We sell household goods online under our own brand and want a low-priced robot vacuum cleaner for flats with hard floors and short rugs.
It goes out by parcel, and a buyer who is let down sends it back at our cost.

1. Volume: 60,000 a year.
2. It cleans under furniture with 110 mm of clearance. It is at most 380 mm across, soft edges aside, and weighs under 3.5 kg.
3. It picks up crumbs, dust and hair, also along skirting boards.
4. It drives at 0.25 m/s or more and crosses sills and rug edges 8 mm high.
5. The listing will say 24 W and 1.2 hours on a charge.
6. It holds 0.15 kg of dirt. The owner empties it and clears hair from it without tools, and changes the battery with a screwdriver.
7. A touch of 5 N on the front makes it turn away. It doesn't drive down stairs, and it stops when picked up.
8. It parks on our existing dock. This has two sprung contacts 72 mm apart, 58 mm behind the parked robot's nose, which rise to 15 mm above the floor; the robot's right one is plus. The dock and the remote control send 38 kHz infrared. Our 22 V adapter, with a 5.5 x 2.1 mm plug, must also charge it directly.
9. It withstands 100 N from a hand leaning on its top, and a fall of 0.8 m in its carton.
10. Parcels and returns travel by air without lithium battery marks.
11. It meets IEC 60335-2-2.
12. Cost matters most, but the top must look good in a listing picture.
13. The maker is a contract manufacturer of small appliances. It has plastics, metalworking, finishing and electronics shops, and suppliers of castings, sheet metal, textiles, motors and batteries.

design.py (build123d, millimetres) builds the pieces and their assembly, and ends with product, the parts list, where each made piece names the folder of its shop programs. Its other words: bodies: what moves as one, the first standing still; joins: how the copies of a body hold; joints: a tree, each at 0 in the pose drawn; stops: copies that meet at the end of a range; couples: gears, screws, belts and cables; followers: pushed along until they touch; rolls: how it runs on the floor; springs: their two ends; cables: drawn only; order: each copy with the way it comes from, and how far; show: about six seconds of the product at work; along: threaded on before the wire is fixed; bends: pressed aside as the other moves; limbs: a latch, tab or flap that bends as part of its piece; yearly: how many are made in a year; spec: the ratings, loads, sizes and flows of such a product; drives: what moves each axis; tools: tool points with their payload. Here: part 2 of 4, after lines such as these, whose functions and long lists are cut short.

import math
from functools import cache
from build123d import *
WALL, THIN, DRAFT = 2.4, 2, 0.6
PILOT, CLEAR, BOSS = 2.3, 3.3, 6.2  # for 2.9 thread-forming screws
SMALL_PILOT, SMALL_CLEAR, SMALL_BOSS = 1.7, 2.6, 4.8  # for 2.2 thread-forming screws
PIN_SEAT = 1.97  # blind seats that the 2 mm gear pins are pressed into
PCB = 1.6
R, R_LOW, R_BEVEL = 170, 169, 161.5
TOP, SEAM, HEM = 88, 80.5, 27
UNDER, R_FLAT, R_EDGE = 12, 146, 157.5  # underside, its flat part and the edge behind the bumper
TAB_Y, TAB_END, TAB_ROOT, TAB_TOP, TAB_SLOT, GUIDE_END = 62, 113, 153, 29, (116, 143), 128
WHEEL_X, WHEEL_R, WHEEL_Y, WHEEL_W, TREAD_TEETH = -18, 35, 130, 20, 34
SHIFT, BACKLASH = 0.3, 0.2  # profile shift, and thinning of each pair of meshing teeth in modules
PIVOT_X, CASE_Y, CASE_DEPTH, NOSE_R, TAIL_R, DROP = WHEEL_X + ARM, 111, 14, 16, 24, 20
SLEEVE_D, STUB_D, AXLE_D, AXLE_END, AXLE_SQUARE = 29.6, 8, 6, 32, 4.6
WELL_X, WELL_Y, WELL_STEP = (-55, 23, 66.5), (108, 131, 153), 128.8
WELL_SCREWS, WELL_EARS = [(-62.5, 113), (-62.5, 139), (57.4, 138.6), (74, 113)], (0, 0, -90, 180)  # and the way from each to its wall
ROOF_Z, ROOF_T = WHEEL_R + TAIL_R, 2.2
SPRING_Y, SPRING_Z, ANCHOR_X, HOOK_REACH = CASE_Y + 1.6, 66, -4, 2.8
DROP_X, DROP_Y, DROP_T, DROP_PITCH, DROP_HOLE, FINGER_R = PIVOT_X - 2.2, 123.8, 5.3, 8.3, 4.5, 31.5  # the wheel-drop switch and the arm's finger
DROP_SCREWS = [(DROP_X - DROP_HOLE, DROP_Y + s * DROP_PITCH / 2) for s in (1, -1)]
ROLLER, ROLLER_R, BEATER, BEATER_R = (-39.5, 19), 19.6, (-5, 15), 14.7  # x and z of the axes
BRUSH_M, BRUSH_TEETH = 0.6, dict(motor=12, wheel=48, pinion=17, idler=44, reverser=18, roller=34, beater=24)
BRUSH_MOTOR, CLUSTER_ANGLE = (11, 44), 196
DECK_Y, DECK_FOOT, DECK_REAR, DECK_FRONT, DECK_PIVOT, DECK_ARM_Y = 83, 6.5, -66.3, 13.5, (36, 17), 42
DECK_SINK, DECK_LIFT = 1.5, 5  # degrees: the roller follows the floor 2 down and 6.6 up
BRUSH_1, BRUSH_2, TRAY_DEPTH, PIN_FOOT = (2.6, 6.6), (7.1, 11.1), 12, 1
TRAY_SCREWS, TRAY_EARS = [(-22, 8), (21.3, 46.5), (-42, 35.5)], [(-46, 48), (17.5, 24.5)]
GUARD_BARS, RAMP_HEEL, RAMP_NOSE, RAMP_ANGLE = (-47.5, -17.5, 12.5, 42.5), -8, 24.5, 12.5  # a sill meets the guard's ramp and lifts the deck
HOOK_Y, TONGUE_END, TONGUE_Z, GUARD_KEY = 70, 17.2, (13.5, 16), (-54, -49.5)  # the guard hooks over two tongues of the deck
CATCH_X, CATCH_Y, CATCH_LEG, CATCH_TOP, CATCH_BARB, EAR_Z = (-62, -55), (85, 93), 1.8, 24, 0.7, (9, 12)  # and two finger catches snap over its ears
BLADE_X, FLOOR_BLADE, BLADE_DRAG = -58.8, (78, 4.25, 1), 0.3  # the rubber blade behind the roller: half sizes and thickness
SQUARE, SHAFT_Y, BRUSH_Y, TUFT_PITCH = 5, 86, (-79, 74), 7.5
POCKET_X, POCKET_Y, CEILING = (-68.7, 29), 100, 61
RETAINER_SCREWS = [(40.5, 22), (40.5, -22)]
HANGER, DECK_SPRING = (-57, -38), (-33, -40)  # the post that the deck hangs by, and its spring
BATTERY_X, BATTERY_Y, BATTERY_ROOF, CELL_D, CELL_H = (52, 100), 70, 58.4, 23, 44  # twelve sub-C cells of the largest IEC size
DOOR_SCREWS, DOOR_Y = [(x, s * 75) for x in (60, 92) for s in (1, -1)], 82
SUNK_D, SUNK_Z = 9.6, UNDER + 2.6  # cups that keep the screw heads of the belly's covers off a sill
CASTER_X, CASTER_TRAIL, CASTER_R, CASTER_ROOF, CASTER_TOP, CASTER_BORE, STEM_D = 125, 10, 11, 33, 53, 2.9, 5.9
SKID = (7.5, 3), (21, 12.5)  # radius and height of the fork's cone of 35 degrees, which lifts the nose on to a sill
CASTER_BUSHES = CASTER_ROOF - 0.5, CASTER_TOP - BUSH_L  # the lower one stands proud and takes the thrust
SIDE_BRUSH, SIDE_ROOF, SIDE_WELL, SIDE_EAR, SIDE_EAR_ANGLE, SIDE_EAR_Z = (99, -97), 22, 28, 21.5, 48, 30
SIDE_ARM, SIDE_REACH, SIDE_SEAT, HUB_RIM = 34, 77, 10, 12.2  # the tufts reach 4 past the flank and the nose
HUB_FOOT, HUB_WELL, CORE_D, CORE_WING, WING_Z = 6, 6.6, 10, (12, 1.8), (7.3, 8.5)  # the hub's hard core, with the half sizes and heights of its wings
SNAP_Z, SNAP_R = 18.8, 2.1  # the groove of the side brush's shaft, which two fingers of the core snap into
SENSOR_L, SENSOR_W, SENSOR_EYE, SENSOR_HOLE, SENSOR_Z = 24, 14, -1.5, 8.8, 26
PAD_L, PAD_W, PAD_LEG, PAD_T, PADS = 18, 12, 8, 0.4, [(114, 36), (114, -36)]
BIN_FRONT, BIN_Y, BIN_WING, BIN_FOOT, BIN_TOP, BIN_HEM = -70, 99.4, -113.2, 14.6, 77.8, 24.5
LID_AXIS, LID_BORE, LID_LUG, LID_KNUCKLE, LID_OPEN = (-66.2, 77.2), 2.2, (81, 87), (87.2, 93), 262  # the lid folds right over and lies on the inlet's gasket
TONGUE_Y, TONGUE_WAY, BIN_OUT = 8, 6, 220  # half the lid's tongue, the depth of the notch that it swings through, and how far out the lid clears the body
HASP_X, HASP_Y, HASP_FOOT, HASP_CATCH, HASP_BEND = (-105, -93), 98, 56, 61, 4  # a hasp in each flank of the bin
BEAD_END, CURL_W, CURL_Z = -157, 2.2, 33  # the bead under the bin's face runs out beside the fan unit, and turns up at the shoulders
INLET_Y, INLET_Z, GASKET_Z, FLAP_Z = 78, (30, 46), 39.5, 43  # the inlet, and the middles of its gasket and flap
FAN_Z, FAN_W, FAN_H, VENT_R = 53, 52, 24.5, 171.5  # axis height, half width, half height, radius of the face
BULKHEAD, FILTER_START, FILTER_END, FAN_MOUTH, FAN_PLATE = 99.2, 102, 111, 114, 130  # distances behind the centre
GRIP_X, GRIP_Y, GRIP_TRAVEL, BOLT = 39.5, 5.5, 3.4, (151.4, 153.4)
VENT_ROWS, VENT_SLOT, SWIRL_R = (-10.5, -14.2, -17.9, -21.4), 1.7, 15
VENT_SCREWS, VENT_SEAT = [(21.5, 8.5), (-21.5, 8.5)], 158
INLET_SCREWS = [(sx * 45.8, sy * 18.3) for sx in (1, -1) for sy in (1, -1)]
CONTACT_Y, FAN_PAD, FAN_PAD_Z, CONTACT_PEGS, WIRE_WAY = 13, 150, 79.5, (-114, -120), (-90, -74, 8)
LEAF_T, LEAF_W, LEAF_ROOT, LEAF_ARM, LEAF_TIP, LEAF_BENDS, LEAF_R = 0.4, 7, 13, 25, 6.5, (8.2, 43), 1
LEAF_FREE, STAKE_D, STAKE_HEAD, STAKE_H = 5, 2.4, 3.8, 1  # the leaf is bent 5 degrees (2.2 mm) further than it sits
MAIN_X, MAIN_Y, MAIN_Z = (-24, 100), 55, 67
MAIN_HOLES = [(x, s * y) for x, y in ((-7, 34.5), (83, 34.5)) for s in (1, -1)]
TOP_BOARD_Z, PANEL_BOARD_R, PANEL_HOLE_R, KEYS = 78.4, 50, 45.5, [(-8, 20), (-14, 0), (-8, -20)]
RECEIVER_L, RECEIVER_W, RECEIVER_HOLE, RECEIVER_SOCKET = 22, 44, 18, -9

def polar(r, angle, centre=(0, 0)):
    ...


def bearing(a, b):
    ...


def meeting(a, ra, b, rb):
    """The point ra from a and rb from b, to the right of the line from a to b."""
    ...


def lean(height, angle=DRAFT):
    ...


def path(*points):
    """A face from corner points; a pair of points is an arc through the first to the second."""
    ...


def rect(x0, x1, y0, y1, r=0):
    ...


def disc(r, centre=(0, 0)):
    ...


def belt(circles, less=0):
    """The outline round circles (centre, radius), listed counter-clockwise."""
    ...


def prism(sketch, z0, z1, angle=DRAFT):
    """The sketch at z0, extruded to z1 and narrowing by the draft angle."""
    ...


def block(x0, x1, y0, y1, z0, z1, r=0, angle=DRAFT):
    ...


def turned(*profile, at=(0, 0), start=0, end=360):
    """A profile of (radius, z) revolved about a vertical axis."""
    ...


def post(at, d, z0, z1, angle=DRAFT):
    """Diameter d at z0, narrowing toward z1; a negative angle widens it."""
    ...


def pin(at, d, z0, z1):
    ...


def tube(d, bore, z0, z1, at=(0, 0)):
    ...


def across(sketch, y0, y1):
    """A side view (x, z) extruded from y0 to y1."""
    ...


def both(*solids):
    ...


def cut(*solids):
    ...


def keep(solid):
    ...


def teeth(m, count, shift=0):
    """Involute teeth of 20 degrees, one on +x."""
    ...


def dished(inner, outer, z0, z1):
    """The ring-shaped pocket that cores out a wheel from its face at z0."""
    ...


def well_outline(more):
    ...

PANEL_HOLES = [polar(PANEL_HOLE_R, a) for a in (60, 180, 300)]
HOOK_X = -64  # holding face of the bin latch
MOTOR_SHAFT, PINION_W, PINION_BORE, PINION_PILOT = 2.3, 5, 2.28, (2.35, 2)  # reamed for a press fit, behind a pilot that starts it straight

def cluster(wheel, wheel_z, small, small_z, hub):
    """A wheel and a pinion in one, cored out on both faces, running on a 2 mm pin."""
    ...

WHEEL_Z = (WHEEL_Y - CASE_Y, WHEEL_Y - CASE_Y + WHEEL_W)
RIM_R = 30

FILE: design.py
@cache
def make_tyre():
    z0, z1 = WHEEL_Z
    pitch = 360 / TREAD_TEETH
    tread = path(*(polar(r, 90 + pitch * (k + f)) for k in range(TREAD_TEETH) for r, f in ((WHEEL_R, -0.09), (WHEEL_R, 0.09), (WHEEL_R - 2.6, 0.38), (WHEEL_R - 2.6, 0.62))))
    with BuildPart() as p:
        add([prism(tread, (z0 + z1) / 2, z) for z in WHEEL_Z])
        cut(turned((0, z0), (RIM_R - 0.15, z0), (RIM_R, AXLE_END - 3), (RIM_R + 1, AXLE_END - 3), (RIM_R + 1, AXLE_END - 1), (RIM_R, AXLE_END - 1), (RIM_R - 0.15, z1), (0, z1)))
    return p.part


@cache
def make_left_wheel_case():
    (x0, x1, _), (y0, y1, y2) = WELL_X, WELL_Y
    roof = ROOF_Z + ROOF_T

    def hood(more):
        arch = across(disc((x1 - x0) / 2 + more + 0.2, ((x0 + x1) / 2, WHEEL_R - 1)), y0, y2 + 5) & block(x0 - 5, x1 + 5, WELL_STEP - more, y2 + 9, WHEEL_R, TOP)
        return prism(well_outline(more + 0.1), WHEEL_R, TOP) & (arch + block(x0 - 9, R, y0 - 9, y1 + more + 1, WHEEL_R, ROOF_Z + more))

    stop = PIVOT_X - 3 * math.cos(math.radians(DROP)) - (SPRING_Z - WHEEL_R - 3) * math.sin(math.radians(DROP))
    hook = path((ANCHOR_X - 1.3, roof - 1), (ANCHOR_X + 3.4, roof - 1), (ANCHOR_X + 1.2, SPRING_Z + 3), (ANCHOR_X - 2.8, SPRING_Z + 3), (ANCHOR_X - 2.8, SPRING_Z + 2), (ANCHOR_X - 1.3, SPRING_Z + 1))
    with BuildPart() as p:
        add(hood(ROOF_T))
        # each ear has two gussets, as a load on the robot's top hangs on them
        gusset = across(path((-3.5, WHEEL_R + 1), (9, WHEEL_R + 1), (9, WHEEL_R + 15), (-3.5, WHEEL_R + WALL + 0.5)), 2, 6) & block(-5, 10, 3, 4.7, WHEEL_R, ROOF_Z)
        add([Pos(*at) * Rot(0, 0, way) * s for at, way in zip(WELL_SCREWS, WELL_EARS) for s in (block(-4.6, 9, -5, 5, WHEEL_R, WHEEL_R + WALL, 1), *both(gusset))])
        add([across(hook, SPRING_Y - 2, SPRING_Y + 2) & block(ANCHOR_X - 5, ANCHOR_X + 9, SPRING_Y - 1.6, SPRING_Y + 1.6, roof - 1, TOP)])
        cut(hood(0))
        add([post(at, SMALL_BOSS, ROOF_Z + 1, ROOF_Z - 3.6) for at in DROP_SCREWS])
        # upper halves of the pivot bearings, the slots of the finger and of the lug, whose end stops the drop, and holes
        cut(across(disc(SLEEVE_D / 2 + 0.2, (PIVOT_X, WHEEL_R)), y0 - 4, y0 + 1), across(disc(STUB_D / 2 + 0.15, (PIVOT_X, WHEEL_R)), y1 - 1, y1 + 2.6))
        cut(block(stop, PIVOT_X + 4.5, CASE_Y - 0.7, CASE_Y + 3.9, ROOF_Z - 1, roof + 1, angle=0), block(ANCHOR_X - 3.5, ANCHOR_X - 1.3, SPRING_Y - 2, SPRING_Y + 2, ROOF_Z - 1, roof, angle=0))
        cut(block(DROP_X, PIVOT_X + 12, CASE_Y - 0.7, CASE_Y + CASE_DEPTH + 0.7, ROOF_Z - 1, roof + 1, angle=0))
        cut(*(pin(at, SMALL_PILOT, ROOF_Z - 2.6, roof) for at in DROP_SCREWS), *(pin(at, CLEAR, WHEEL_R, WHEEL_R + 3) for at in WELL_SCREWS))
    return p.part


@cache
def make_right_wheel_case():
    with BuildPart() as p:
        add(make_left_wheel_case())
        mirror(about=Plane.XZ, mode=Mode.REPLACE)
    return p.part


# Caster
@cache
def make_caster_fork():
    """A tunnel for the roller, cored from below, and ahead of it a bowl, cored from above."""
    (r0, z0), (r1, z1), roof, nose = *SKID, 2 * CASTER_R + 1.6, CASTER_R - CASTER_TRAIL + 1.2
    top = roof + THIN
    with BuildPart() as p:
        add(turned((0, z0), *SKID, (r1 - 0.2, top), (0, top)))
        tunnel = [block(-CASTER_TRAIL - 5, nose + THIN, -9.9, 9.9, z1, z) for z in (z0, top)]
        keep(Part() + tunnel + [block(-4, r1 + 1, -r1 - 1, r1 + 1, z1, z) for z in (z0, top)])
        bowl = turned((0, z0 + THIN), (r0 - 0.6, z0 + THIN), (r1 - 2.4, z1 + 0.8), (r1 - 2.2, top), (0, top)) & block(-1.8, r1, -r1, r1, top, z0)
        cut(bowl - block(-9, nose + THIN + 0.1, -10, 10, z0, top))
        add(post((0, 0), 11, z0 + 1, CASTER_BUSHES[0]))
        cut(block(-r1 - 1, nose, -7.5, 7.5, z0, roof), pin((0, 0), STEM_D - 0.06, STEM_Z[0], CASTER_ROOF), across(disc(CASTER_BORE / 2, (-CASTER_TRAIL, CASTER_R)), -r1, r1))
    return p.part


@cache
def make_caster_roller():
    r, half = CASTER_R, 7
    with BuildPart() as p:
        add(turned((1.6, -half), (3.6, -half), (3.75, -1), (r - 2.8, -1), (r - 3, -half), (r - 1.4, -half), ((r, 0), (r - 1.4, half)), (r - 3, half), (r - 2.8, 1), (3.75, 1), (3.6, half), (1.6, half)))
    return p.part


STEM_Z, CLIP_Z = (25, CASTER_TOP + 3), CASTER_TOP + 0.3


@cache
def make_caster_stem():
    (z0, z1), r = STEM_Z, STEM_D / 2
    with BuildPart() as p:
        # groove for a DIN 6799 clip of size 4
        add(turned((0, z0), (r - 0.4, z0), (r, z0 + 0.4), (r, CLIP_Z), (2, CLIP_Z), (2, CLIP_Z + 0.8), (r, CLIP_Z + 0.8), (r, z1 - 0.4), (r - 0.4, z1), (0, z1)))
    return p.part


# Brush deck. Its gear case lies in the side view (x, z), and its own z points to the robot's right
def centres(a, b):
    return BRUSH_M * (BRUSH_TEETH[a] + BRUSH_TEETH[b]) / 2


CLUSTER = polar(centres("motor", "wheel"), CLUSTER_ANGLE, BRUSH_MOTOR)
IDLER = meeting(CLUSTER, centres("pinion", "idler"), ROLLER, centres("idler", "roller"))
REVERSER = meeting(IDLER, centres("idler", "reverser"), BEATER, centres("reverser", "beater"))
BRUSH_MOTOR_SCREWS = [polar(8, CLUSTER_ANGLE + a, BRUSH_MOTOR) for a in (90, -90)]
DECK_ROOF, DECK_BROW, LIP_Z, JOURNAL_D, JOURNAL_BOSS, END_BUSH_D = 41, 50, INLET_Z[0] + 0.5, 10, 13.4, 10
SPRING_SEAT, WASHER_D = 46, 12


def reaching(x, z, angle):
    """The height of the deck's point over x that comes to z when the deck turns up by the angle."""
    (px, pz), a = DECK_PIVOT, math.radians(angle)
    return pz + (z - pz - (px - x) * math.sin(a)) / math.cos(a)


HANGER_TOP = reaching(HANGER[0] - WASHER_D / 2, CEILING + WALL, -DECK_SINK)


def sole(x):
    """The height of the face that the deck and its guard meet on."""
    return DECK_FOOT + lean(max(x - RAMP_HEEL, 0), RAMP_ANGLE)


def key_outline(more):
    """A key of the guard in each end wall of the deck keeps it from sliding out of its catches."""
    (x0, x1), top = GUARD_KEY, DECK_FOOT + 2.5 + more
    return path((x0 - more, DECK_FOOT - 1), (x1 + more, DECK_FOOT - 1), (x1 + more - 0.5, top), (x0 - more + 0.1, top))


def under_sole(more):
    """All that lies under that face, moved up by more."""
    return across(path((-R, -9), (R / 2, -9), *((x, sole(x) + more) for x in (R / 2, RAMP_HEEL, -R))), -POCKET_Y, POCKET_Y)


def hood_outline(more):
    front, roof, r = DECK_FRONT - THIN + more, DECK_ROOF + more, DECK_FRONT - THIN - BEATER[0] + more
    slope = polar(r, 68, BEATER)
    return path((front + 0.2, DECK_FOOT - 1), (front, BEATER[1] + 0.3), (polar(r, 35, BEATER), slope), (slope[0] - (roof - slope[1]) / math.tan(math.radians(22)), roof), (DECK_REAR - 3, roof), (DECK_REAR - 3, DECK_FOOT - 1))


def notch(centre, d, way, reach=20):
    """A round seat that opens up (way = 1) or down."""
    (x, z), r = centre, d / 2
    return path((x - r - lean(reach, 1), z + way * reach), (x + r + lean(reach, 1), z + way * reach), (x + r, z), ((x, z - way * r), (x - r, z)))


@cache
def make_brush_deck():
    (px, pz), horn_x = DECK_PIVOT, TRAY_EARS[0][0] - 4.5
    horn = reaching(horn_x, CEILING, DECK_LIFT)
    with BuildPart() as p:
        add(across(hood_outline(THIN), -DECK_Y - 1, DECK_Y + 1))
        # a brow slides on the bin's gasket
        add(block(DECK_REAR - 1, DECK_REAR + 2.5, -DECK_Y - 1, DECK_Y + 1, DECK_ROOF + 1, DECK_BROW))
        # a horn stops the lift; it and a front ear carry the gear case
        add(block(horn_x, horn_x + 9, -DECK_Y - 1, -DECK_Y + 2.6, horn, DECK_ROOF + 1, angle=-DRAFT))
        add(block(8, TRAY_EARS[1][0] + 4.5, -DECK_Y - 1, -DECK_Y + 2.6, TRAY_EARS[1][1] + 3, DECK_FOOT, angle=-DRAFT))
        keep(block(DECK_REAR, px, -DECK_Y, DECK_Y, DECK_FOOT, TOP))
        # the hanger, which stands through the chassis's ceiling, and the seat of the spring
        add([post(HANGER, BOSS, HANGER_TOP, DECK_ROOF + 1, -DRAFT), post(DECK_SPRING, 7, DECK_ROOF + 1, SPRING_SEAT), post(DECK_SPRING, 4.4, DECK_ROOF + 1, SPRING_SEAT + 2.5)])
        cut(post(HANGER, PILOT + 0.08, HANGER_TOP, HANGER_TOP - 9.5))
        # pivot arms with their stubs, and the tongues and ears that hold the guard
        arm = path((DECK_FRONT - 1, DECK_FOOT), (DECK_FRONT + 0.3, DECK_FOOT), (DECK_FRONT + 1.5, pz - 2.5), (px + 3.5, pz - 2.5), (px + 3.4, pz + 2.5), (DECK_FRONT - 1.5, pz + 2.5))
        add(both(across(arm, DECK_ARM_Y - 2, DECK_ARM_Y + 2) & block(0, px + 12, DECK_ARM_Y - 1.7, DECK_ARM_Y + 1.7, DECK_FOOT, TOP), across(disc(2.2, DECK_PIVOT), DECK_ARM_Y - 7, DECK_ARM_Y + 7)))
        add(both(block(DECK_FRONT - 1, TONGUE_END, HOOK_Y - 6, HOOK_Y + 6, *TONGUE_Z), block(DECK_REAR + 0.4, CATCH_X[0] - 0.2, DECK_Y - 1, CATCH_Y[1], *EAR_Z)))
        add(both(block(DECK_FRONT - 1, DECK_FRONT + 0.2, HOOK_Y - 6, HOOK_Y + 6, TONGUE_Z[0], DECK_FOOT), block(DECK_REAR + 0.4, CATCH_X[0] - 0.2, DECK_Y - 1, DECK_Y + 0.2, EAR_Z[0], DECK_FOOT)))
        cut(under_sole(0) & block(-R, RAMP_NOSE + 1, -R, R, 0, TOP), across(key_outline(0.15), -R, R))
        cut(across(hood_outline(0), -DECK_Y, DECK_Y) & block(DECK_REAR - 2, px, -DECK_Y + THIN, DECK_Y - THIN, DECK_FOOT - 1, TOP))
        cut(*(across(notch(c, JOURNAL_BOSS + 0.3, -1), -DECK_Y - 1, -DECK_Y + 3) for c in (ROLLER, BEATER)), *(across(notch(c, END_BUSH_D + 0.2, -1), DECK_Y - 3, DECK_Y + 1) for c in (ROLLER, BEATER)))
        cut(*(across(notch(c, SMALL_CLEAR, 1, 7), -DECK_Y - 1, -DECK_Y + 3) for c in TRAY_EARS))
    return p.part


@cache
def make_brush_guard():
    foot, inner, wide, window = DECK_FOOT - THIN, DECK_Y - THIN - 0.5, CATCH_Y[1] + 0.5, BEATER[0] + BEATER_R
    (x0, x1), (y0, y1), leg, hook, hook_z = CATCH_X, CATCH_Y, CATCH_LEG, TONGUE_END + 0.3, TONGUE_Z[1] + 0.1
    with BuildPart() as p:
        add(block(x0 - 1, RAMP_NOSE, -wide, wide, sole(RAMP_NOSE), foot, 3) & (under_sole(0) - under_sole(-THIN)))
        # room for the gear case, the rollers and the pivot arms
        through = lambda *sizes: block(*sizes, foot - 1, CATCH_TOP, angle=0)
        cut(through(-48, RAMP_NOSE + 1, -wide - 1, -DECK_Y + 0.2), block(BLADE_X, window, BRUSH_Y[0] - 0.5, BRUSH_Y[1] + 1, foot - 1, CATCH_TOP, 1))
        cut(*both(through(RAMP_NOSE - 5, RAMP_NOSE + 1, DECK_ARM_Y - 2.2, DECK_ARM_Y + 2.2)), through(DECK_FRONT + 0.5, RAMP_NOSE + 1, -wide, -DECK_Y + 3.2))
        # the rear wall leans back to the bin's gasket, and has a groove for the floor blade
        lip = DECK_REAR + lean(LIP_Z - DECK_FOOT)
        add(across(path((-56.7, foot), (-56.9, 8.6), (-59.8, 12), (lip + 1.8, LIP_Z), (lip, LIP_Z), (DECK_REAR, foot)), -DECK_Y, DECK_Y) & block(DECK_REAR - 1, 0, -inner, inner, foot, LIP_Z))
        cut(across(path((DECK_REAR - 1, LIP_Z + 3), (DECK_REAR - 1, foot), (BLADE_X - 2, foot)), -DECK_Y, DECK_Y) & block(DECK_REAR - 2, 0, -inner + 1.6, inner - 1.6, foot, LIP_Z - 1.5))
        half, high, thick = FLOOR_BLADE
        cut(block(BLADE_X - thick / 2 - 0.06, BLADE_X + thick / 2 + 0.06, -half - 0.2, half + 0.2, foot, 2 * high - BLADE_DRAG))
        # bars keep cords out
        bar = path((-57.5, foot), (RAMP_HEEL, foot), (window + 1, sole(window + 1) - THIN), (window + 1, sole(window + 1)), (-4, 8.6), (-10, 8.6), (-16, 11), (-51, 11), (-57.5, DECK_FOOT))
        add([across(bar, y - 2, y + 2) & block(-58, window + 2, y - 1.05, y + 1.05, foot, CATCH_TOP) for y in GUARD_BARS])
        # saddles under the end bushes, with a fence behind them
        add([s - under_sole(-1) for x, z in (ROLLER, BEATER) for s in (block(x - 4.2, x + 4.2, DECK_Y - THIN, DECK_Y, foot, z - END_BUSH_D / 2 - 0.1), block(x - 5, x + 5, SHAFT_Y + 2.2, SHAFT_Y + 4.3, foot, z + 2))])
        add(both(across(key_outline(0), DECK_Y - THIN, DECK_Y)))
        # two hooks in front, each over a window that lets the mould form it
        side = path((hook, sole(hook) - 1), (hook + 2.4, sole(hook + 2.4) - 1), (hook + 2.2, hook_z + THIN), (hook - 2.45, hook_z + THIN), (hook - 2.5, hook_z), (hook - 0.05, hook_z))
        cut(*both(through(hook - 3.7, hook, HOOK_Y - 6.5, HOOK_Y + 6.5)))
        add(both(across(side, HOOK_Y - 6, HOOK_Y + 6) & block(0, RAMP_NOSE, HOOK_Y - 5, HOOK_Y + 5, foot, CATCH_TOP)))
        # two U-shaped catches at the rear: a finger pushes the free leg forward
        barb, middle, bend = EAR_Z[1] + 0.1, (x0 + x1) / 2, CATCH_TOP - (x1 - x0) / 2
        side = path((x0 + 0.1, foot), (x0 + leg, foot), (x0 + leg + 0.2, bend), ((middle, CATCH_TOP - leg - 0.2), (x1 - leg - 0.2, bend)), (x1 - leg, foot), (x1, foot), (x1 - 0.2, bend), ((middle, CATCH_TOP - 0.2), (x0 + 0.2, bend)),
                    (x0 + 0.1, barb + 3.5), (x0 - 0.2 - CATCH_BARB, barb + 0.6), (x0 - 0.2 - CATCH_BARB, barb), (x0, barb))
        cut(*both(through(DECK_REAR - 1, x1 - leg, y0 - 1.5, wide + 1)))
        add(both(across(side, y0 - 1, y1 + 1) & block(DECK_REAR, 0, y0, y1, foot, CATCH_TOP)))
    return p.part


@cache
def make_floor_blade():
    x, y, thickness = FLOOR_BLADE
    with BuildPart() as p:
        add(block(-x, x, -y, y, 0, thickness, 1, angle=0))
    return p.part


def tray_outline(less=0):
    return belt([(ROLLER, 14), (BEATER, 11), (BRUSH_MOTOR, 14), (CLUSTER, 17.9), (IDLER, 16.9)], less)


@cache
def make_brush_gear_case():
    with BuildPart() as p:
        add(prism(tray_outline(), 0, TRAY_DEPTH))
        add([prism(belt([(at, 2.6), (polar(10, bearing(at, to), at), 1)]), 0, 7.6) for at, to in zip(TRAY_EARS, (IDLER, CLUSTER))] + [post(at, SMALL_BOSS, 1, -lean(at[1] - DECK_FOOT)) for at in TRAY_EARS])
        cut(prism(tray_outline(THIN), TRAY_DEPTH, THIN))
        add([post(c, JOURNAL_BOSS, 1, z) for c in (ROLLER, BEATER) for z in (-2.2, BRUSH_2[0] - 0.2)])
        add([post(c, 5.4, 1, BRUSH_2[0] - 0.2) for c in (IDLER, REVERSER)] + [post(CLUSTER, 6, 1, BRUSH_1[0] - 0.2), post(CLUSTER, 4.8, 1, PIN_FOOT - 3.2)] + [post(at, SMALL_BOSS, TRAY_DEPTH, 1, -DRAFT) for at in TRAY_SCREWS])
        cut(*(post(c, JOURNAL_D + 0.22, 8, -3) for c in (ROLLER, BEATER)), *(pin(c, PIN_SEAT, PIN_FOOT, 8) for c in (IDLER, REVERSER)), pin(CLUSTER, PIN_SEAT, PIN_FOOT - 2, 8), pin(BRUSH_MOTOR, 10.1, 0, THIN), *(pin(at, 2.7, 0, THIN) for at in BRUSH_MOTOR_SCREWS))
        cut(*(post(at, SMALL_PILOT + 0.06, TRAY_DEPTH, TRAY_DEPTH - 8) for at in TRAY_SCREWS), *(post(at, SMALL_PILOT + 0.08, -1, 7.6) for at in TRAY_EARS), *(post(c, 2.1, 3.5, 8, -DRAFT) for c in (IDLER, REVERSER)))
    return p.part


@cache
def make_brush_gear_cover():
    face = TRAY_DEPTH + THIN
    with BuildPart() as p:
        add(prism(tray_outline(), TRAY_DEPTH, face))
        add([post(c, d, TRAY_DEPTH + 1, BRUSH_2[1] + 0.2) for c, d in ((CLUSTER, 6), (IDLER, 6), (REVERSER, 6), (ROLLER, 9), (BEATER, 9))] + [post(c, 6, face - 1, face + 0.5) for c in (CLUSTER, IDLER, REVERSER)])
        cut(*(pin(c, 2.15, 0, PIN_FOOT + 12.1) for c in (CLUSTER, IDLER, REVERSER)), *(pin(c, 4.6, 0, face) for c in (ROLLER, BEATER)), *(pin(at, SMALL_CLEAR, TRAY_DEPTH, face) for at in TRAY_SCREWS))
    return p.part


@cache
def make_brush_cluster():
    return cluster((BRUSH_M, BRUSH_TEETH["wheel"], -SHIFT), BRUSH_1, (BRUSH_M, BRUSH_TEETH["pinion"]), (BRUSH_1[1], BRUSH_2[1]), 6)


@cache
def make_brush_idler():
    z0, z1 = BRUSH_2
    with BuildPart() as p:
        add(prism(teeth(BRUSH_M, BRUSH_TEETH["idler"]), z0, z1, 0))
        cut(dished(3, 10.8, z0, z0 + 1.1), dished(4.8, 10.8, z1, z1 - 1.1), pin((0, 0), 2.15, 0, 20))
    return p.part


@cache
def make_reversing_gear():
    with BuildPart() as p:
        add(prism(teeth(BRUSH_M, BRUSH_TEETH["reverser"]), *BRUSH_2, 0))
        cut(pin((0, 0), 2.15, 0, 20))
    return p.part


def socket_gear(count):
    """A gear on a hollow journal, with a square socket for a brush shaft."""
    half = SQUARE / 2 + 0.12
    with BuildPart() as p:
        add([prism(teeth(BRUSH_M, count), *BRUSH_2, 0), post((0, 0), JOURNAL_D, BRUSH_2[0], -2.2), post((0, 0), 4.4, BRUSH_2[1], TRAY_DEPTH + THIN)])
        cut(block(-half, half, -half, half, SHAFT_Y - DECK_Y + 0.3, -3, angle=-DRAFT), post((0, 0), 4, 2, BRUSH_2[1] - 2))
    return p.part


@cache
def make_roller_gear():
    return socket_gear(BRUSH_TEETH["roller"])


@cache
def make_beater_gear():
    return socket_gear(BRUSH_TEETH["beater"])


# The rollers lie along their own z, which points to the robot's right
JOURNAL_END = BRUSH_Y[1] + 1


@cache
def make_brush_shaft():
    with BuildPart() as p:
        add(block(-SQUARE / 2, SQUARE / 2, -SQUARE / 2, SQUARE / 2, -JOURNAL_END, SHAFT_Y, angle=0))
        add(turned((0, -SHAFT_Y), (1.6, -SHAFT_Y), (2, -SHAFT_Y + 0.4), (2, -JOURNAL_END), (0, -JOURNAL_END)))
    return p.part


@cache
def make_end_bush():
    with BuildPart() as p:
        add(turned((2.2, -JOURNAL_END - 0.4), (END_BUSH_D / 2 - 0.1, -JOURNAL_END - 0.4), (END_BUSH_D / 2, -DECK_Y - 0.1), (6.2, -DECK_Y - 0.1), (6.2, -DECK_Y - 1.6), (4.4, -DECK_Y - 1.6), (4.3, -SHAFT_Y - 2), (0, -SHAFT_Y - 2), (0, -SHAFT_Y - 0.3), (2.08, -SHAFT_Y - 0.3)))
    return p.part


@cache
def make_beater():
    z0, z1 = -BRUSH_Y[1], -BRUSH_Y[0]
    with BuildPart() as p:
        add(pin((0, 0), 11, z0, z1))
        add([Rot(0, 0, 90 * k) * prism(path((4, -1.1), (BEATER_R, -0.6), (BEATER_R, 0.6), (4, 1.1)), z0, z1, 0) for k in range(4)])
        # the vanes are notched where the guard's bars pass
        cut(*(turned((5.9, -y - 1.6), (BEATER_R + 1, -y - 1.9), (BEATER_R + 1, -y + 1.9), (5.9, -y + 1.6)) for y in GUARD_BARS))
        cut(block(-SQUARE / 2, SQUARE / 2, -SQUARE / 2, SQUARE / 2, z0, z1, angle=0))
    return p.part


@cache
def make_side_brush_core():
    """The hard middle of the hub: it takes the shaft's hexagon, and two wings key it in the soft arms. Its two snap fingers spring off the mould's core."""
    (x, y), top, root, barb = CORE_WING, SIDE_SEAT + 10, SIDE_SEAT + THIN + 0.5, SNAP_R + 0.15
    finger = path((barb + 0.4, root - 0.5), (barb + 1.85, root - 0.5), (barb + 1.75, top), (barb + 0.4, top), (barb + 0.4, SNAP_Z + 0.6), (barb, SNAP_Z + 0.2), (barb, SNAP_Z - 0.2), (barb + 0.4, SNAP_Z - 0.6))
    with BuildPart() as p:
        add([post((0, 0), CORE_D, WING_Z[0], top), block(-x, x, -y, y, *WING_Z, 1)])
        cut(prism(path(*(polar(3.02, 60 * k) for k in range(6))), top, SIDE_SEAT + THIN), post((0, 0), HUB_WELL, HUB_FOOT, SIDE_SEAT))
        cut(*both(block(-1.85, 1.85, 1, 6, top, root)))
        add(both(Rot(0, 0, 90) * across(finger, -1.25, 1.25)))
    return p.part


@cache
def make_side_brush_hub():
    """A cone that rides over a sill, with two soft arms that pass under the battery door."""
    rim = SIDE_WELL / 2 - 0.7
    arm = across(path((4, 6.3), (SIDE_ARM, 6.3), (SIDE_ARM + 0.05, 9.5), (rim + 2.7, 9.5), (rim, HUB_RIM), (4, HUB_RIM)), -4, 4) & block(3, SIDE_ARM + 1, -3.2, 3.2, HUB_RIM, HUB_FOOT)
    with BuildPart() as p:
        add([turned((0, HUB_FOOT), (5, HUB_FOOT), (rim, HUB_RIM), (rim - 0.05, HUB_RIM + 1), (0, HUB_RIM + 1)), arm, Rot(0, 0, 180) * arm])
        cut(turned((0, HUB_RIM + 1), (rim - 1.8, HUB_RIM + 1), (6.6, 9.4), (0, 9.4)), post((0, 0), HUB_WELL, HUB_FOOT, SIDE_SEAT))
        cut(make_side_brush_core(), make_tuft(), Rot(0, 0, 180) * make_tuft())
    return p.part


def flat_cover(sketch, holes):
    """Its edge is a ramp, and its screws' heads lie in cups."""
    add([prism(sketch, UNDER, UNDER - 0.6, 0), prism(sketch, UNDER - 0.6, UNDER - THIN, 60)] + [post(at, SUNK_D, UNDER - 0.3, SUNK_Z) for at in holes])
    cut(*(post(at, 6, UNDER - THIN, SUNK_Z - THIN) for at in holes), *(pin(at, CLEAR, UNDER, SUNK_Z) for at in holes))


@cache
def make_battery_door():
    """The pack bears on two ribs close to the screws."""
    (x0, x1), y = BATTERY_X, BATTERY_Y - 5
    with BuildPart() as p:
        flat_cover(rect(x0 - 2, x1 + 2, -DOOR_Y, DOOR_Y, 8), DOOR_SCREWS)
        add(both(block(x0 + 3, x1 - 3, y - 0.8, y + 0.8, UNDER - 1, UNDER + 1)))
        add([block(x - 0.7, x + 0.7, -y, y, UNDER - 1, UNDER + 0.8) for x in (x0 + 4, (2 * x0 + x1) / 3, (x0 + 2 * x1) / 3, x1 - 4)])
    return p.part


@cache
def make_deck_retainer():
    px, pz = DECK_PIVOT
    with BuildPart() as p:
        flat_cover(rect(POCKET_X[1] + 1.5, BATTERY_X[0] - 2.4, -DECK_ARM_Y - 11, DECK_ARM_Y + 11, 3), RETAINER_SCREWS)
        add(both(*(block(px - 2.1, px + 2.1, DECK_ARM_Y + dy - 1, DECK_ARM_Y + dy + 1, UNDER - 1, pz - 2.35) for dy in (-5, 5))))
        cut(post((RETAINER_SCREWS[0][0], 0), 9, UNDER, UNDER - 0.6))  # clears the stub of the chassis's sprue
    return p.part

@cache
def make_cliff_window():
    x, y, thickness = CLIFF_WINDOW
    with BuildPart() as p:
        add(block(-x, x, -y, y, 0, thickness, 1, angle=0))
    return p.part


# Bin
def bin_outline(less, recess=0):
    """recess: how far each flank steps in, for its hasp."""
    y, wing, step = BIN_Y - less, BIN_WING - less, HASP_X[1] + 1.5 + less
    side = [(BIN_FRONT - less, y), *([(step, y), (step, y - recess)] if recess else []), (wing, y - recess), (wing, R), (-R - 9, R)]
    face = path(*side, *((u, -v) for u, v in side[::-1]))
    return face.fillet_2d(5 - less, [v for v in face.vertices() if v.X > BIN_FRONT - 5])


def fan_bay(more):
    """The fan unit's room, widening where its bolts stand."""
    y, jog, x = FAN_W + 0.5 + more, -BOLT[0] + 6.3 + more, -BULKHEAD + more
    return path((x, -y), (x, y), (jog, y), (jog, y + 4.5), (-R - 9, y + 4.5), (-R - 9, -y - 4.5), (jog, -y - 4.5), (jog, -y))


def hasp_window(reach):
    return block(HASP_X[0] + 2.5, HASP_X[1] - 2.5, HASP_Y - 0.4, reach, HASP_CATCH - 0.1, HASP_CATCH + 4.5, angle=0)


BIN_LEDGE, FACE_IN, BAY_FLOOR, TONGUE_TIP = BIN_HEM + 3, R_LOW - 1.7, FAN_Z - FAN_H - 0.3, HOOK_X + 2.6


@cache
def make_bin_tub():
    outer = turned((0, BIN_FOOT), (R_FLAT + 4, BIN_FOOT), (FACE_IN - 0.2, BIN_HEM), (FACE_IN - 0.8, BIN_TOP), (0, BIN_TOP))
    inner = turned((0, BIN_FOOT + THIN), (R_FLAT + 3.4, BIN_FOOT + THIN), (FACE_IN - 2.9, BIN_HEM + 1), (FACE_IN - 2.35, BIN_TOP + 1), (0, BIN_TOP + 1))
    bead = turned((FACE_IN - 1, BIN_HEM), (FACE_IN - 0.2, BIN_HEM), ((R_LOW + 0.1, BIN_HEM + 1), (R_LOW + 0.6, BIN_LEDGE)), (FACE_IN - 1, BIN_LEDGE)) & block(BEAD_END, 0, -R, R, BIN_LEDGE, BIN_FOOT)
    curl = turned((FACE_IN - 1, BIN_LEDGE), (R_LOW + 0.6, BIN_LEDGE), (R_LOW + 0.5, CURL_Z), (FACE_IN - 1, CURL_Z)) & block(BIN_WING - CURL_W, 0, -R, R, BIN_LEDGE, CURL_Z)
    # the front of the foot is a ramp that finds the rails
    ramp = lambda more: across(path((BIN_FRONT - 14, BIN_FOOT - 4 + more), (BIN_FRONT + 7, BIN_FOOT - 4 + more), (BIN_FRONT + 7, BIN_FOOT + 8 + more)), -R, R)
    recess, (hx, hz), r = BIN_Y - HASP_Y + 0.85, LID_AXIS, 2.6
    with BuildPart() as p:
        add([outer, bead, curl])
        keep(prism(bin_outline(0, recess), BIN_FOOT, BIN_TOP + 1, -DRAFT) - ramp(0))
        cut((inner & prism(bin_outline(THIN, recess), BIN_FOOT, BIN_TOP + 2, -DRAFT)).cut(prism(fan_bay(2.8), BIN_FOOT, BIN_TOP + 3), ramp(2.3)))
        # the fan bay with two square ledges for the bolts, cored out from below, and the window to the filter
        ledges = both(block(-R - 20, 0.2 - BOLT[1], FAN_W + 0.5, FAN_W + 9, BAY_FLOOR, BIN_TOP + 2))
        cut(prism(fan_bay(0), BAY_FLOOR, BIN_TOP + 1, -DRAFT).cut(*ledges), prism(fan_bay(0.4), BIN_FOOT - 1, BAY_FLOOR - THIN) & post((0, 0), 2 * FACE_IN - 6, BIN_FOOT - 2, BAY_FLOOR))
        cut(block(-BULKHEAD - 1, -BULKHEAD + 4, -FAN_W + 6, FAN_W - 6, BAY_FLOOR + 5, BIN_TOP + 1, angle=-DRAFT))
        cut(block(BIN_FRONT - 4, BIN_FRONT + 2, -INLET_Y, INLET_Y, *INLET_Z, angle=0))
        # the notch that the lid's tongue swings through
        cut(block(BIN_FRONT - 4, BIN_FRONT + 2, -TONGUE_Y - 0.5, TONGUE_Y + 0.5, BIN_TOP - TONGUE_WAY, BIN_TOP + 1, angle=-3))
        # lugs of the lid's hinge, and barbs for its hasps
        lug = path((BIN_FRONT, hz - r), (hx, hz - r), ((hx + r, hz), (hx, hz + r)), (polar(r, 130, LID_AXIS), (hx - math.sqrt(r * r - (BIN_TOP - hz) ** 2), BIN_TOP)), (BIN_FRONT, BIN_TOP))
        barb = path((HASP_Y - 1, HASP_CATCH), (HASP_Y + 1.1, HASP_CATCH), (HASP_Y + 1.1, HASP_CATCH + 0.6), (HASP_Y - 1, HASP_CATCH + 5.4))
        add(both(across(lug, *LID_LUG), Rot(0, 0, 90) * across(barb, -HASP_X[1] + 3, -HASP_X[0] - 3)))
        cut(across(disc(LID_BORE / 2, LID_AXIS), -R, R))
    return p.part


@cache
def make_bin_cover():
    top, (hx, hz), rib = SEAM - 0.5, LID_AXIS, -BULKHEAD + 0.15
    r = top - hz
    with BuildPart() as p:
        add(turned((0, BIN_TOP), (FACE_IN - 0.5, BIN_TOP), (FACE_IN + 0.05, BIN_LEDGE), (R_LOW, BIN_LEDGE), (R, top), (0, top)))
        keep(prism(bin_outline(0), BIN_FOOT, top + 1, -DRAFT))
        cut(block(BIN_WING - CURL_W - 0.4, 0, -R, R, BIN_LEDGE - 1, CURL_Z + 0.3))
        # the tongue that the latch hooks into, and the filter's upper seat, whose wedge finds its way past the gasket
        add(block(BIN_FRONT - 1, TONGUE_TIP, -TONGUE_Y, TONGUE_Y, top, BIN_TOP, 1))
        seat = path((rib, BIN_TOP + 1), (rib + 0.07, BIN_TOP - 5), (rib + 1.7, BIN_TOP - 7.5), (rib + 2.4, BIN_TOP - 7.5), (rib + 2.5, BIN_TOP + 1))
        add(across(seat, -FAN_W, FAN_W) & block(rib - 1, rib + 4, -FAN_W + 5.9, FAN_W - 5.9, BIN_TOP + 1, BIN_TOP - 8))
        cut(block(HOOK_X - 4.6, HOOK_X + 0.2, -4.5, 4.5, BIN_TOP - 1, top + 1, angle=0))
        # a lip shuts the tub's notch from behind
        add(block(BIN_FRONT - 3, BIN_FRONT - 1.5, -TONGUE_Y - 3, TONGUE_Y + 3, BIN_TOP + 1, BIN_TOP - TONGUE_WAY - 2, angle=1))
        # knuckles, into which the hinge's pins are pressed, and two hasps whose foot is bevelled for the barb and a fingernail
        knuckle = path((BIN_FRONT, top), (BIN_FRONT, BIN_TOP), (hx - r, BIN_TOP), (hx - r, hz), ((hx + r, hz), (hx, top)))
        hasp = path((HASP_Y, top), (HASP_Y + 0.22, HASP_FOOT + 2.5), (HASP_Y + 1.2, HASP_FOOT), (HASP_Y + 1.78, HASP_FOOT), (HASP_Y + THIN, top))
        add(both(across(knuckle, LID_KNUCKLE[0] - 1, LID_KNUCKLE[1] + 1) & block(BIN_FRONT - 1, 0, *LID_KNUCKLE, top, hz - r - 1),
                 (Rot(0, 0, 90) * across(hasp, -HASP_X[1] - 1, -HASP_X[0] + 1)) & block(*HASP_X, 0, R, top, HASP_FOOT - 1)))
        cut(across(disc(PIN_SEAT / 2, LID_AXIS), -R, R), *both(hasp_window(R / 1.5)))
        cut(block(-R - 9, -FAN_PLATE - 0.3, -FAN_W - 0.3, FAN_W + 0.3, top + 1, BIN_FOOT, angle=-DRAFT))
        # shallow tracks that pass under the fan contacts
        cut(*both(block(-R, BIN_FRONT + 1, CONTACT_Y - 4.5, CONTACT_Y + 4.5, top + 1, top - 0.9, angle=3)))
    return p.part


INLET_GASKET, FILTER_GASKET = (INLET_Y + 5, GASKET_Z - INLET_Z[0] + 5, 5, 4, 3), (FAN_W - 1.5, FAN_H - 1, 5, 4)  # half sizes, web, thickness, more web on top
FLAP, FLAP_HINGE, FLAP_STRAP = (INLET_Y + 4, 15, 0.1), (4, 8.5), 3  # half sizes and thickness, the band that bends, and its three straps
BATTERY_PAD, CLIFF_WINDOW, KEY_D, KEY_H = (18, 28, 2), (5.8, 7.3, 1), 10, 7


def gasket(half_x, half_y, web, thickness, brow=0):
    add(block(-half_x, half_x, -half_y, half_y, 0, thickness, 2, angle=0))
    cut(block(-half_x + web, half_x - web, -half_y + web, half_y - web - brow, 0, thickness, 1, angle=0))


@cache
def make_inlet_flap():
    """A film that the air draws open; it falls shut and keeps the dirt in when the fan stops. It is stuck on above its slots."""
    x, y, thickness = FLAP
    with BuildPart() as p:
        add(block(-x, x, -y, y, 0, thickness, 2, angle=0))
        cut(*sides(block(FLAP_STRAP / 2, x - FLAP_STRAP, *FLAP_HINGE, 0, thickness, 1, angle=0)))
    return p.part


@cache
def make_inlet_gasket():
    """Soft open-cell foam; the slip film on the face that the deck slides on isn't drawn"""
    with BuildPart() as p:
        gasket(*INLET_GASKET)
    return p.part


@cache
def make_filter_gasket():
    with BuildPart() as p:
        gasket(*FILTER_GASKET)
    return p.part


# Fan unit: its own z points to the rear, x to the robot's right, y up
def vent_face(r):
    return across(disc(r), -FAN_H - 5, FAN_H + 5)


def sides(*solids):
    return [*solids, *(s.mirror(Plane.YZ) for s in solids)]


FAN_MOTOR_SCREWS, FILTER_PEGS, INLET_SEAT = [(0, 8), (0, -8)], [(42.6, 0), (-42.6, 0)], FAN_MOUTH + 3.6


@cache
def make_fan_housing():
    front, back = FAN_MOUTH + THIN, FAN_PLATE + THIN
    with BuildPart() as p:
        add([block(-FAN_W, FAN_W, -FAN_H, FAN_H, back, z, 2) for z in (front, VENT_R)])
        cut(block(-FAN_W + THIN, FAN_W - THIN, -FAN_H + THIN, FAN_H - THIN, FAN_PLATE, front - 1, 1, -DRAFT), block(-FAN_W + 2.3, FAN_W - 2.3, -FAN_H + 2.3, FAN_H - 2.3, back, VENT_R, 1, -DRAFT))
        # two volute tongues, screw bosses, towers for the vent panel and channels for the latch springs
        add([Rot(0, 0, a) * prism(path((-9, FAN_H - 1), (-11.5, FAN_H - 1), ((-24.2, 12.6), (-27.5, -4)), (-25.8, -4), ((-22.7, 11.8), (-9, 21.8))), FAN_PLATE + 1, front) for a in (0, 180)])
        add([post(at, SMALL_BOSS, INLET_SEAT, FAN_PLATE + 1, -DRAFT) for at in INLET_SCREWS] + [post(at, 8, VENT_SEAT, back - 1, -DRAFT) for at in VENT_SCREWS])
        add(sides(block(27, FAN_W - 1, GRIP_Y - 4.3, GRIP_Y + 4.3, BOLT[0] - 0.2, back - 1, angle=-DRAFT)))
        add(sides(*(block(CONTACT_Y + dx - 1, CONTACT_Y + dx + 1, FAN_H - 1, FAN_PAD_Z - FAN_Z, back, FAN_PAD + PAD_L / 2) for dx in (-2.8, 2.8))))
        keep(vent_face(VENT_R - THIN))
        cut(*sides(block(29, FAN_W - 2.5, GRIP_Y - 2.6, GRIP_Y + 2.6, BOLT[0] - 5.6, BOLT[0], angle=-DRAFT), block(29, FAN_W - 2.5, GRIP_Y - 2.4, GRIP_Y + 2.4, BOLT[0] - 7.4, FAN_PLATE, angle=-DRAFT)))
        cut(*sides(block(FAN_W - 4, FAN_W + 1, GRIP_Y - 2.7, GRIP_Y + 2.7, BOLT[0] - 4.6, VENT_R, angle=-DRAFT)))
        # air passages, motor seat, screw holes, and slots for the legs of the contact pads
        cut(*sides(block(29.5, 41.5, -20.5, -2, FAN_PLATE, back, 2), block(29.5, 41.5, 12.5, 20.5, FAN_PLATE, back, 2)), pin((0, 0), 10.1, FAN_PLATE, back), *(pin(at, 2.7, FAN_PLATE, back) for at in FAN_MOTOR_SCREWS))
        cut(*(pin(at, SMALL_PILOT, front, FAN_PLATE - 1) for at in INLET_SCREWS), *(post(at, 4.6, VENT_SEAT - 1.6, FAN_PLATE, -DRAFT) for at in VENT_SCREWS), *(pin(at, SMALL_CLEAR, VENT_SEAT - 2, VENT_SEAT) for at in VENT_SCREWS))
        cut(*sides(*(block(x - 0.5, x + 0.5, FAN_H - 3, FAN_H + 1, FAN_PAD - PAD_L / 2, VENT_R, angle=-DRAFT) for x in (CONTACT_Y - (PAD_W - 1) / 2, CONTACT_Y + (PAD_W - 1) / 2))))
    return p.part


@cache
def make_fan_inlet():
    with BuildPart() as p:
        add(block(-FAN_W + 0.2, FAN_W - 0.2, -FAN_H + 0.2, FAN_H - 0.2, FAN_MOUTH + THIN, FAN_MOUTH, 2))
        add([post(at, 7.8, FAN_MOUTH + 1, INLET_SEAT) for at in INLET_SCREWS])
        cut(turned((0, FAN_MOUTH), (13, FAN_MOUTH), ((11.8, FAN_MOUTH + 0.7), (11.3, FAN_MOUTH + THIN)), (0, FAN_MOUTH + THIN)), *(post(at, 4.8, FAN_MOUTH, INLET_SEAT - 1.6) for at in INLET_SCREWS))
        cut(*(pin(at, SMALL_CLEAR, FAN_MOUTH, INLET_SEAT) for at in INLET_SCREWS), *(pin(at, 3, FAN_MOUTH, INLET_SEAT) for at in FILTER_PEGS))
    return p.part


IMPELLER_R, IMPELLER_BORE, BLADES, BLADE_Z, FAN_SHAFT = 20.5, 2.25, 9, (118, 125.8), 12
SHROUD_PEGS = [polar(15, 120 * k - 17) for k in range(3)]


@cache
def make_impeller():
    """Backward-curved blades; it turns counter-clockwise seen from the rear, the way that the volute widens. It is pressed on until the shaft meets the end of its bore."""
    (z0, z1), tip = BLADE_Z, FAN_PLATE + THIN - FAN_SHAFT
    with BuildSketch() as blade:
        SlotArc(Edge.make_three_point_arc(polar(10.5, 3), polar(15, -17), polar(IMPELLER_R - 1, -39)), 1.55)
    with BuildPart() as p:
        add(turned((0, tip), (0, tip - 1.5), (1.6, tip - 1.5), (2.5, tip - 0.6), (2.6, z0 + 3.4), ((3.4, z1 - 1.6), (5.5, z1)), (IMPELLER_R, z1), (IMPELLER_R, z1 + 1.4), (IMPELLER_BORE / 2 + 0.3, z1 + 1.4),
                   (IMPELLER_BORE / 2, z1 + 0.9), (IMPELLER_BORE / 2, tip)))
        add([Rot(0, 0, 360 * k / BLADES) * prism(blade.face(), z1 + 0.5, z0, 1) for k in range(BLADES)] + [post(at, 1.15, z0 + 0.5, z0 - 1, 2) for at in SHROUD_PEGS])
    return p.part


@cache
def make_impeller_shroud():
    z0 = BLADE_Z[0]
    with BuildPart() as p:
        add(turned((11.3, z0 - 1.2), (IMPELLER_R, z0 - 1.2), (IMPELLER_R, z0), (11.3, z0)))
        cut(*(pin(at, 1.2, z0 - 2, z0) for at in SHROUD_PEGS))
    return p.part


def grip_outline(more):
    return belt([((GRIP_X, GRIP_Y - 3.5), 7 + more), ((GRIP_X, GRIP_Y + 3.5), 7 + more)])


@cache
def make_vent_panel():
    slot = lambda x0, x1, y: block(x0, x1, y - VENT_SLOT / 2, y + VENT_SLOT / 2, 158, VENT_R + 1, 0.6, -DRAFT)
    with BuildPart() as p:
        add(block(-FAN_W, FAN_W, -FAN_H, FAN_H, 158, VENT_R + 1, 2) & (vent_face(VENT_R) - vent_face(VENT_R - THIN)))
        # bosses, and ribs that bear on the latches
        behind = [post(at, SMALL_BOSS, VENT_SEAT, VENT_R, -DRAFT) for at in VENT_SCREWS] + sides(*(block(30, 48, y - 0.6, y + 0.6, BOLT[1] + 0.2, VENT_R, angle=-DRAFT) for y in (GRIP_Y - 11.8, GRIP_Y + 11.8)))
        add([s & vent_face(VENT_R - 1) for s in behind])
        cut(*(pin(at, SMALL_PILOT, VENT_SEAT, VENT_SEAT + 9) for at in VENT_SCREWS))
        # finger windows, rows of slots, and the swirl grille behind the motor
        x0, x1, half = GRIP_X - 7.2 - GRIP_TRAVEL, GRIP_X, 10.8
        cut(*sides(prism(path((x0, GRIP_Y - half), (x1, GRIP_Y - half), (polar(7.3, -45, (x1, GRIP_Y - 3.5)), (x1 + 7.3, GRIP_Y - 3.5)), (x1 + 7.3, GRIP_Y + 3.5), (polar(7.3, 45, (x1, GRIP_Y + 3.5)), (x1, GRIP_Y + half)), (x0, GRIP_Y + half)), 160, VENT_R + 1, -DRAFT)))
        cut(*sides(*(slot(5, x, y) for x, y in zip((45, 45, 40, 42), VENT_ROWS)), slot(42.5, 46, VENT_ROWS[2]), slot(16, 26.5, 19.5), slot(16, 26.5, -6.3), slot(42, 46, 20)))
        swirl = path(polar(4.5, 0), (polar(10, 32), polar(SWIRL_R, 52)), polar(SWIRL_R, 42), (polar(10, 19), polar(4.5, -19)))
        cut(*(Pos(0, GRIP_Y + 1) * Rot(0, 0, 36 * k) * prism(swirl, 166, VENT_R + 1, -DRAFT) for k in range(10)))
    return p.part


@cache
def make_fan_latch():
    z0, z1 = BOLT
    with BuildPart() as p:
        # the finger cup, with a ridge on the side that the finger pushes
        add(prism(grip_outline(0), z1 - 0.5, VENT_R) & (vent_face(VENT_R + 0.2) + (vent_face(VENT_R + 1.6) & block(0, GRIP_X - 3, -FAN_H, FAN_H, z1, VENT_R))))
        add(block(30, 48, GRIP_Y - 12.6, GRIP_Y + 12.6, z1, z0, 1))
        # the bolt, with a lead-in of 29 degrees
        add(across(path((47, z0 - 4.3), (FAN_W, z0 - 4.3), (FAN_W + 3, z1 - 0.9), (FAN_W + 3, z1), (47, z1)), GRIP_Y - 4, GRIP_Y + 4) & block(46.6, FAN_W + 4, GRIP_Y - 2.35, GRIP_Y + 2.35, z1, z0 - 5))
        add(block(46.5, 49.3, GRIP_Y - 2.3, GRIP_Y + 2.3, z0 + 0.5, z0 - 5))
        cut(prism(grip_outline(-1.4), z1, VENT_R + 1, -DRAFT))
    return p.part


# Contacts
@cache
def make_contact_pad():
    """Its face is z = -PAD_T; the legs stand up along z."""
    x, t = PAD_W / 2, PAD_T
    with BuildPart() as p:
        with BuildSketch(Plane.XZ) as s:
            with BuildLine():
                FilletPolyline((-x + t / 2, PAD_LEG), (-x + t / 2, -t / 2), (x - t / 2, -t / 2), (x - t / 2, PAD_LEG), radius=1.5 * t)
            trace(line_width=t)
        extrude(amount=PAD_L / 2, both=True)
    return p.part


@cache
def make_fan_contact():
    """Its root lies under z = 0 and runs along -x from the origin."""
    down, up = LEAF_BENDS
    knee = (-LEAF_ROOT, -LEAF_T / 2)
    foot = polar(LEAF_ARM, 180 + down, knee)
    with BuildPart() as p:
        with BuildSketch(Plane.XZ):
            with BuildLine():
                FilletPolyline((0, -LEAF_T / 2), knee, foot, polar(LEAF_TIP, 180 + down - up, foot), radius=LEAF_R + LEAF_T / 2)
            trace(line_width=LEAF_T)
        extrude(amount=LEAF_W / 2, both=True)
        cut(*(pin((x - CONTACT_PEGS[0] - 3.5, 0), STAKE_D + 0.1, -1, 1) for x in CONTACT_PEGS))
    return p.part


@cache
def make_battery_pad():
    x, y, thickness = BATTERY_PAD
    with BuildPart() as p:
        add(block(-x, x, -y, y, 0, thickness, 3, angle=0))
    return p.part


@cache
def make_key_foam():
    """Conductive foam, squeezed by 1 mm between a touch pad and the window."""
    with BuildPart() as p:
        Cylinder(KEY_D / 2, KEY_H, align=(Align.CENTER, Align.CENTER, Align.MIN))
    return p.part


# Boards
def board(sketch, holes, d):
    extrude(sketch, PCB)
    cut(*(pin(at, d, 0, PCB) for at in holes))


@cache
def make_main_board():
    with BuildPart() as p:
        board(rect(*MAIN_X, -MAIN_Y, MAIN_Y, 3), MAIN_HOLES, 3.2)
    return p.part


@cache
def make_panel_board():
    with BuildPart() as p:
        board(disc(PANEL_BOARD_R), PANEL_HOLES, 2.7)
    return p.part


@cache
def make_receiver_board():
    with BuildPart() as p:
        board(rect(-RECEIVER_L / 2, RECEIVER_L / 2, -RECEIVER_W / 2, RECEIVER_W / 2, 2), [(0, s * RECEIVER_HOLE) for s in (1, -1)], 2.7)
    return p.part


@cache
def make_sensor_board():
    with BuildPart() as p:
        board(rect(-SENSOR_L / 2, SENSOR_L / 2, -SENSOR_W / 2, SENSOR_W / 2, 1), [(SENSOR_HOLE, 0)], 2.7)
    return p.part


# Springs: outside, wire, active coils, free length, fitted length
WHEEL_SPRING = (7.4, 0.8, 26, 33, PIVOT_X - ANCHOR_X + 2 * HOOK_REACH)
BUMPER_SPRING = (5, 0.4, 11, 21, TAB_SLOT[1] - GUIDE_END - 0.1)
BUTTON_SPRING = (6, 0.45, 8, 22, SEAM - THIN - CEILING - WALL)
DECK_COIL = (5.8, 0.35, 8, 24, CEILING - SPRING_SEAT)
LATCH_SPRING = (4.6, 0.4, 12, 23, 17.5)


def coil(spring):
    outside, wire, *_, fitted = spring
    with BuildPart() as p:
        add(tube(outside, outside - 2 * wire, 0, fitted))
    return p.part


def make_wheel_spring():
    return coil(WHEEL_SPRING)


def make_bumper_spring():
    return coil(BUMPER_SPRING)


def make_button_spring():
    return coil(BUTTON_SPRING)


def make_deck_spring():
    return coil(DECK_COIL)


def make_latch_spring():
    return coil(LATCH_SPRING)


# Bought parts
def pan_screw(d, length, head, height, pointed=True):
    tip = [(0.1 * d, -length), (d / 2, -length + 0.8 * d)] if pointed else [(0.38 * d, -length), (d / 2, -length + 0.12 * d)]
    with BuildPart() as p:
        add(turned((0, -length), *tip, (d / 2, 0), (head / 2, 0), (head / 2, 0.46 * height), (0.32 * head, height), (0, height)))
        cut(*(Rot(0, 0, a) * block(-0.27 * head, 0.27 * head, -0.06 * head, 0.06 * head, height, 0.45 * height, angle=0) for a in (0, 90)))
    return p.part


def dowel(d, length):
    with BuildPart() as p:
        Cylinder(d / 2, length, align=(Align.CENTER, Align.CENTER, Align.MIN))
        chamfer(p.edges().filter_by(GeomType.CIRCLE), d / 10)
    return p.part


def can_motor(d, length, boss, holes, thread, tags=True):
    """The can of a brushed motor: its face is z = 0, the shaft points to +z."""
    with BuildPart() as p:
        add(turned((0, -length - 1.6), (boss / 2, -length - 1.6), (boss / 2, -length), (d / 2, -length), (d / 2, -0.8), (d / 2 - 0.8, 0), (boss / 2, 0), (boss / 2, 1.7), (0, 1.7)))
        add([block(s * (d / 2 - 3) - 0.25, s * (d / 2 - 3) + 0.25, -1.2, 1.2, -length, -length - 2.5, angle=0) for s in (1, -1)] if tags else [])
        cut(pin((0, 0), MOTOR_SHAFT + 0.1, -length - 2, 2), pin((0, 0), d - 6, -length + 4, -4.5), *(pin((0, s * holes / 2), thread, -3.5, 0) for s in (1, -1)))
    return p.part


def armature(d, length, out, tail=0):
    with BuildPart() as p:
        add([pin((0, 0), MOTOR_SHAFT, -length - 1.6 - tail, out), pin((0, 0), d - 6.8, -length + 9, -6.5), pin((0, 0), 6, -length + 4.2, -4.7)])
        if tail:
            add(pin((0, 0), 13, -length - 1.6 - tail, -length - 2.2))
    return p.part


def make_wheel_motor():
    with BuildPart() as p:
        add(can_motor(24.4, 30.8, 6.4, 17, 3, tags=False))
        # the encoder's board, Hall sensor and socket
        add([tube(24, 6.4, -32.4, -30.8), block(-2, 2, -11, -7.5, -32.4, -35.5, angle=0), block(-5.5, 5.5, 7.5, 12.5, -32.4, -36, angle=0)])
    return p.part


def make_side_gearmotor():
    foot = SIDE_ROOF + WALL
    with BuildPart() as p:
        add(turned((3.2, SIDE_ROOF), (4, SIDE_ROOF), (4, foot), (17, foot), (17, foot + 12), (16, foot + 12), (16, foot + 31), (4, foot + 31), (4, foot + 32.5), (0, foot + 32.5), (0, foot + 6), (3.2, foot + 6)))
        add(prism(belt([((-SIDE_EAR, 0), 4), ((SIDE_EAR, 0), 4)]), SIDE_EAR_Z, SIDE_EAR_Z + WALL, 0) - pin((0, 0), 30, 0, TOP))
        add([block(-1.2, 1.2, s * 12 - 0.25, s * 12 + 0.25, foot + 30, foot + 34, angle=0) for s in (1, -1)])
        cut(*(pin((s * SIDE_EAR, 0), CLEAR, 0, TOP) for s in (1, -1)))
    return p.part


def make_side_shaft():
    end = SIDE_SEAT + THIN
    with BuildPart() as p:
        add([prism(path(*(polar(2.89, 60 * k) for k in range(6))), end, end + 8.5, 0), pin((0, 0), 6.3, end + 8.5, SIDE_ROOF + WALL + 5.9)])
        cut(turned((SNAP_R, SNAP_Z - 0.2), (SNAP_R + 1, SNAP_Z - 1.2), (SNAP_R + 1, SNAP_Z + 1.2), (SNAP_R, SNAP_Z + 0.2)))
    return p.part


@cache
def make_tuft():
    """The bristles point 3 under the floor, which bends their last 12 flat."""
    root, out, heel = SIDE_ARM - 12, SIDE_ARM + 1, SIDE_REACH - 12
    with BuildPart() as p:
        add(across(path((root, 7.3), (out, 7.3), (heel, -0.3), (SIDE_REACH, -0.3), (SIDE_REACH, 0.9), (heel, 0.9), (out, 8.5), (root, 8.5)), -6, 6))
        keep(prism(path((root, -1.8), (out, -1.8), (SIDE_REACH, -5), (SIDE_REACH, 5), (out, 1.8), (root, 1.8)), -1, 9, 0))
    return p.part


def make_bristle_sleeve():
    rings = [GUARD_BARS[0] + TUFT_PITCH * (k + 0.5) for k in range(-4, 16)]
    middle, span = (rings[0] + rings[-1]) / 2, (rings[-1] - rings[0]) / 2
    tuft = Rot(0, 90, 0) * turned((0, 6), (1.3, 6), (2.2, ROLLER_R), (0, ROLLER_R))
    with BuildPart() as p:
        add(pin((0, 0), 14, -BRUSH_Y[1], -BRUSH_Y[0]))
        add([Pos(0, 0, -y) * Rot(0, 0, 90 * k + 23 + 44 * abs(y - middle) / span) * tuft for y in rings for k in range(4)])
        half = SQUARE / 2 - 0.03
        cut(block(-half, half, -half, half, -SHAFT_Y, SHAFT_Y, angle=0))
    return p.part


def make_battery():
    with BuildPart() as p:
        with GridLocations(CELL_D, CELL_D, 2, 6):
            Cylinder(CELL_D / 2 + 0.15, CELL_H, align=(Align.CENTER, Align.CENTER, Align.MIN))
        add(block(-CELL_D + 3, CELL_D - 3, -3 * CELL_D + 4, 3 * CELL_D - 4, 0, CELL_H, 6, angle=0))
    return p.part
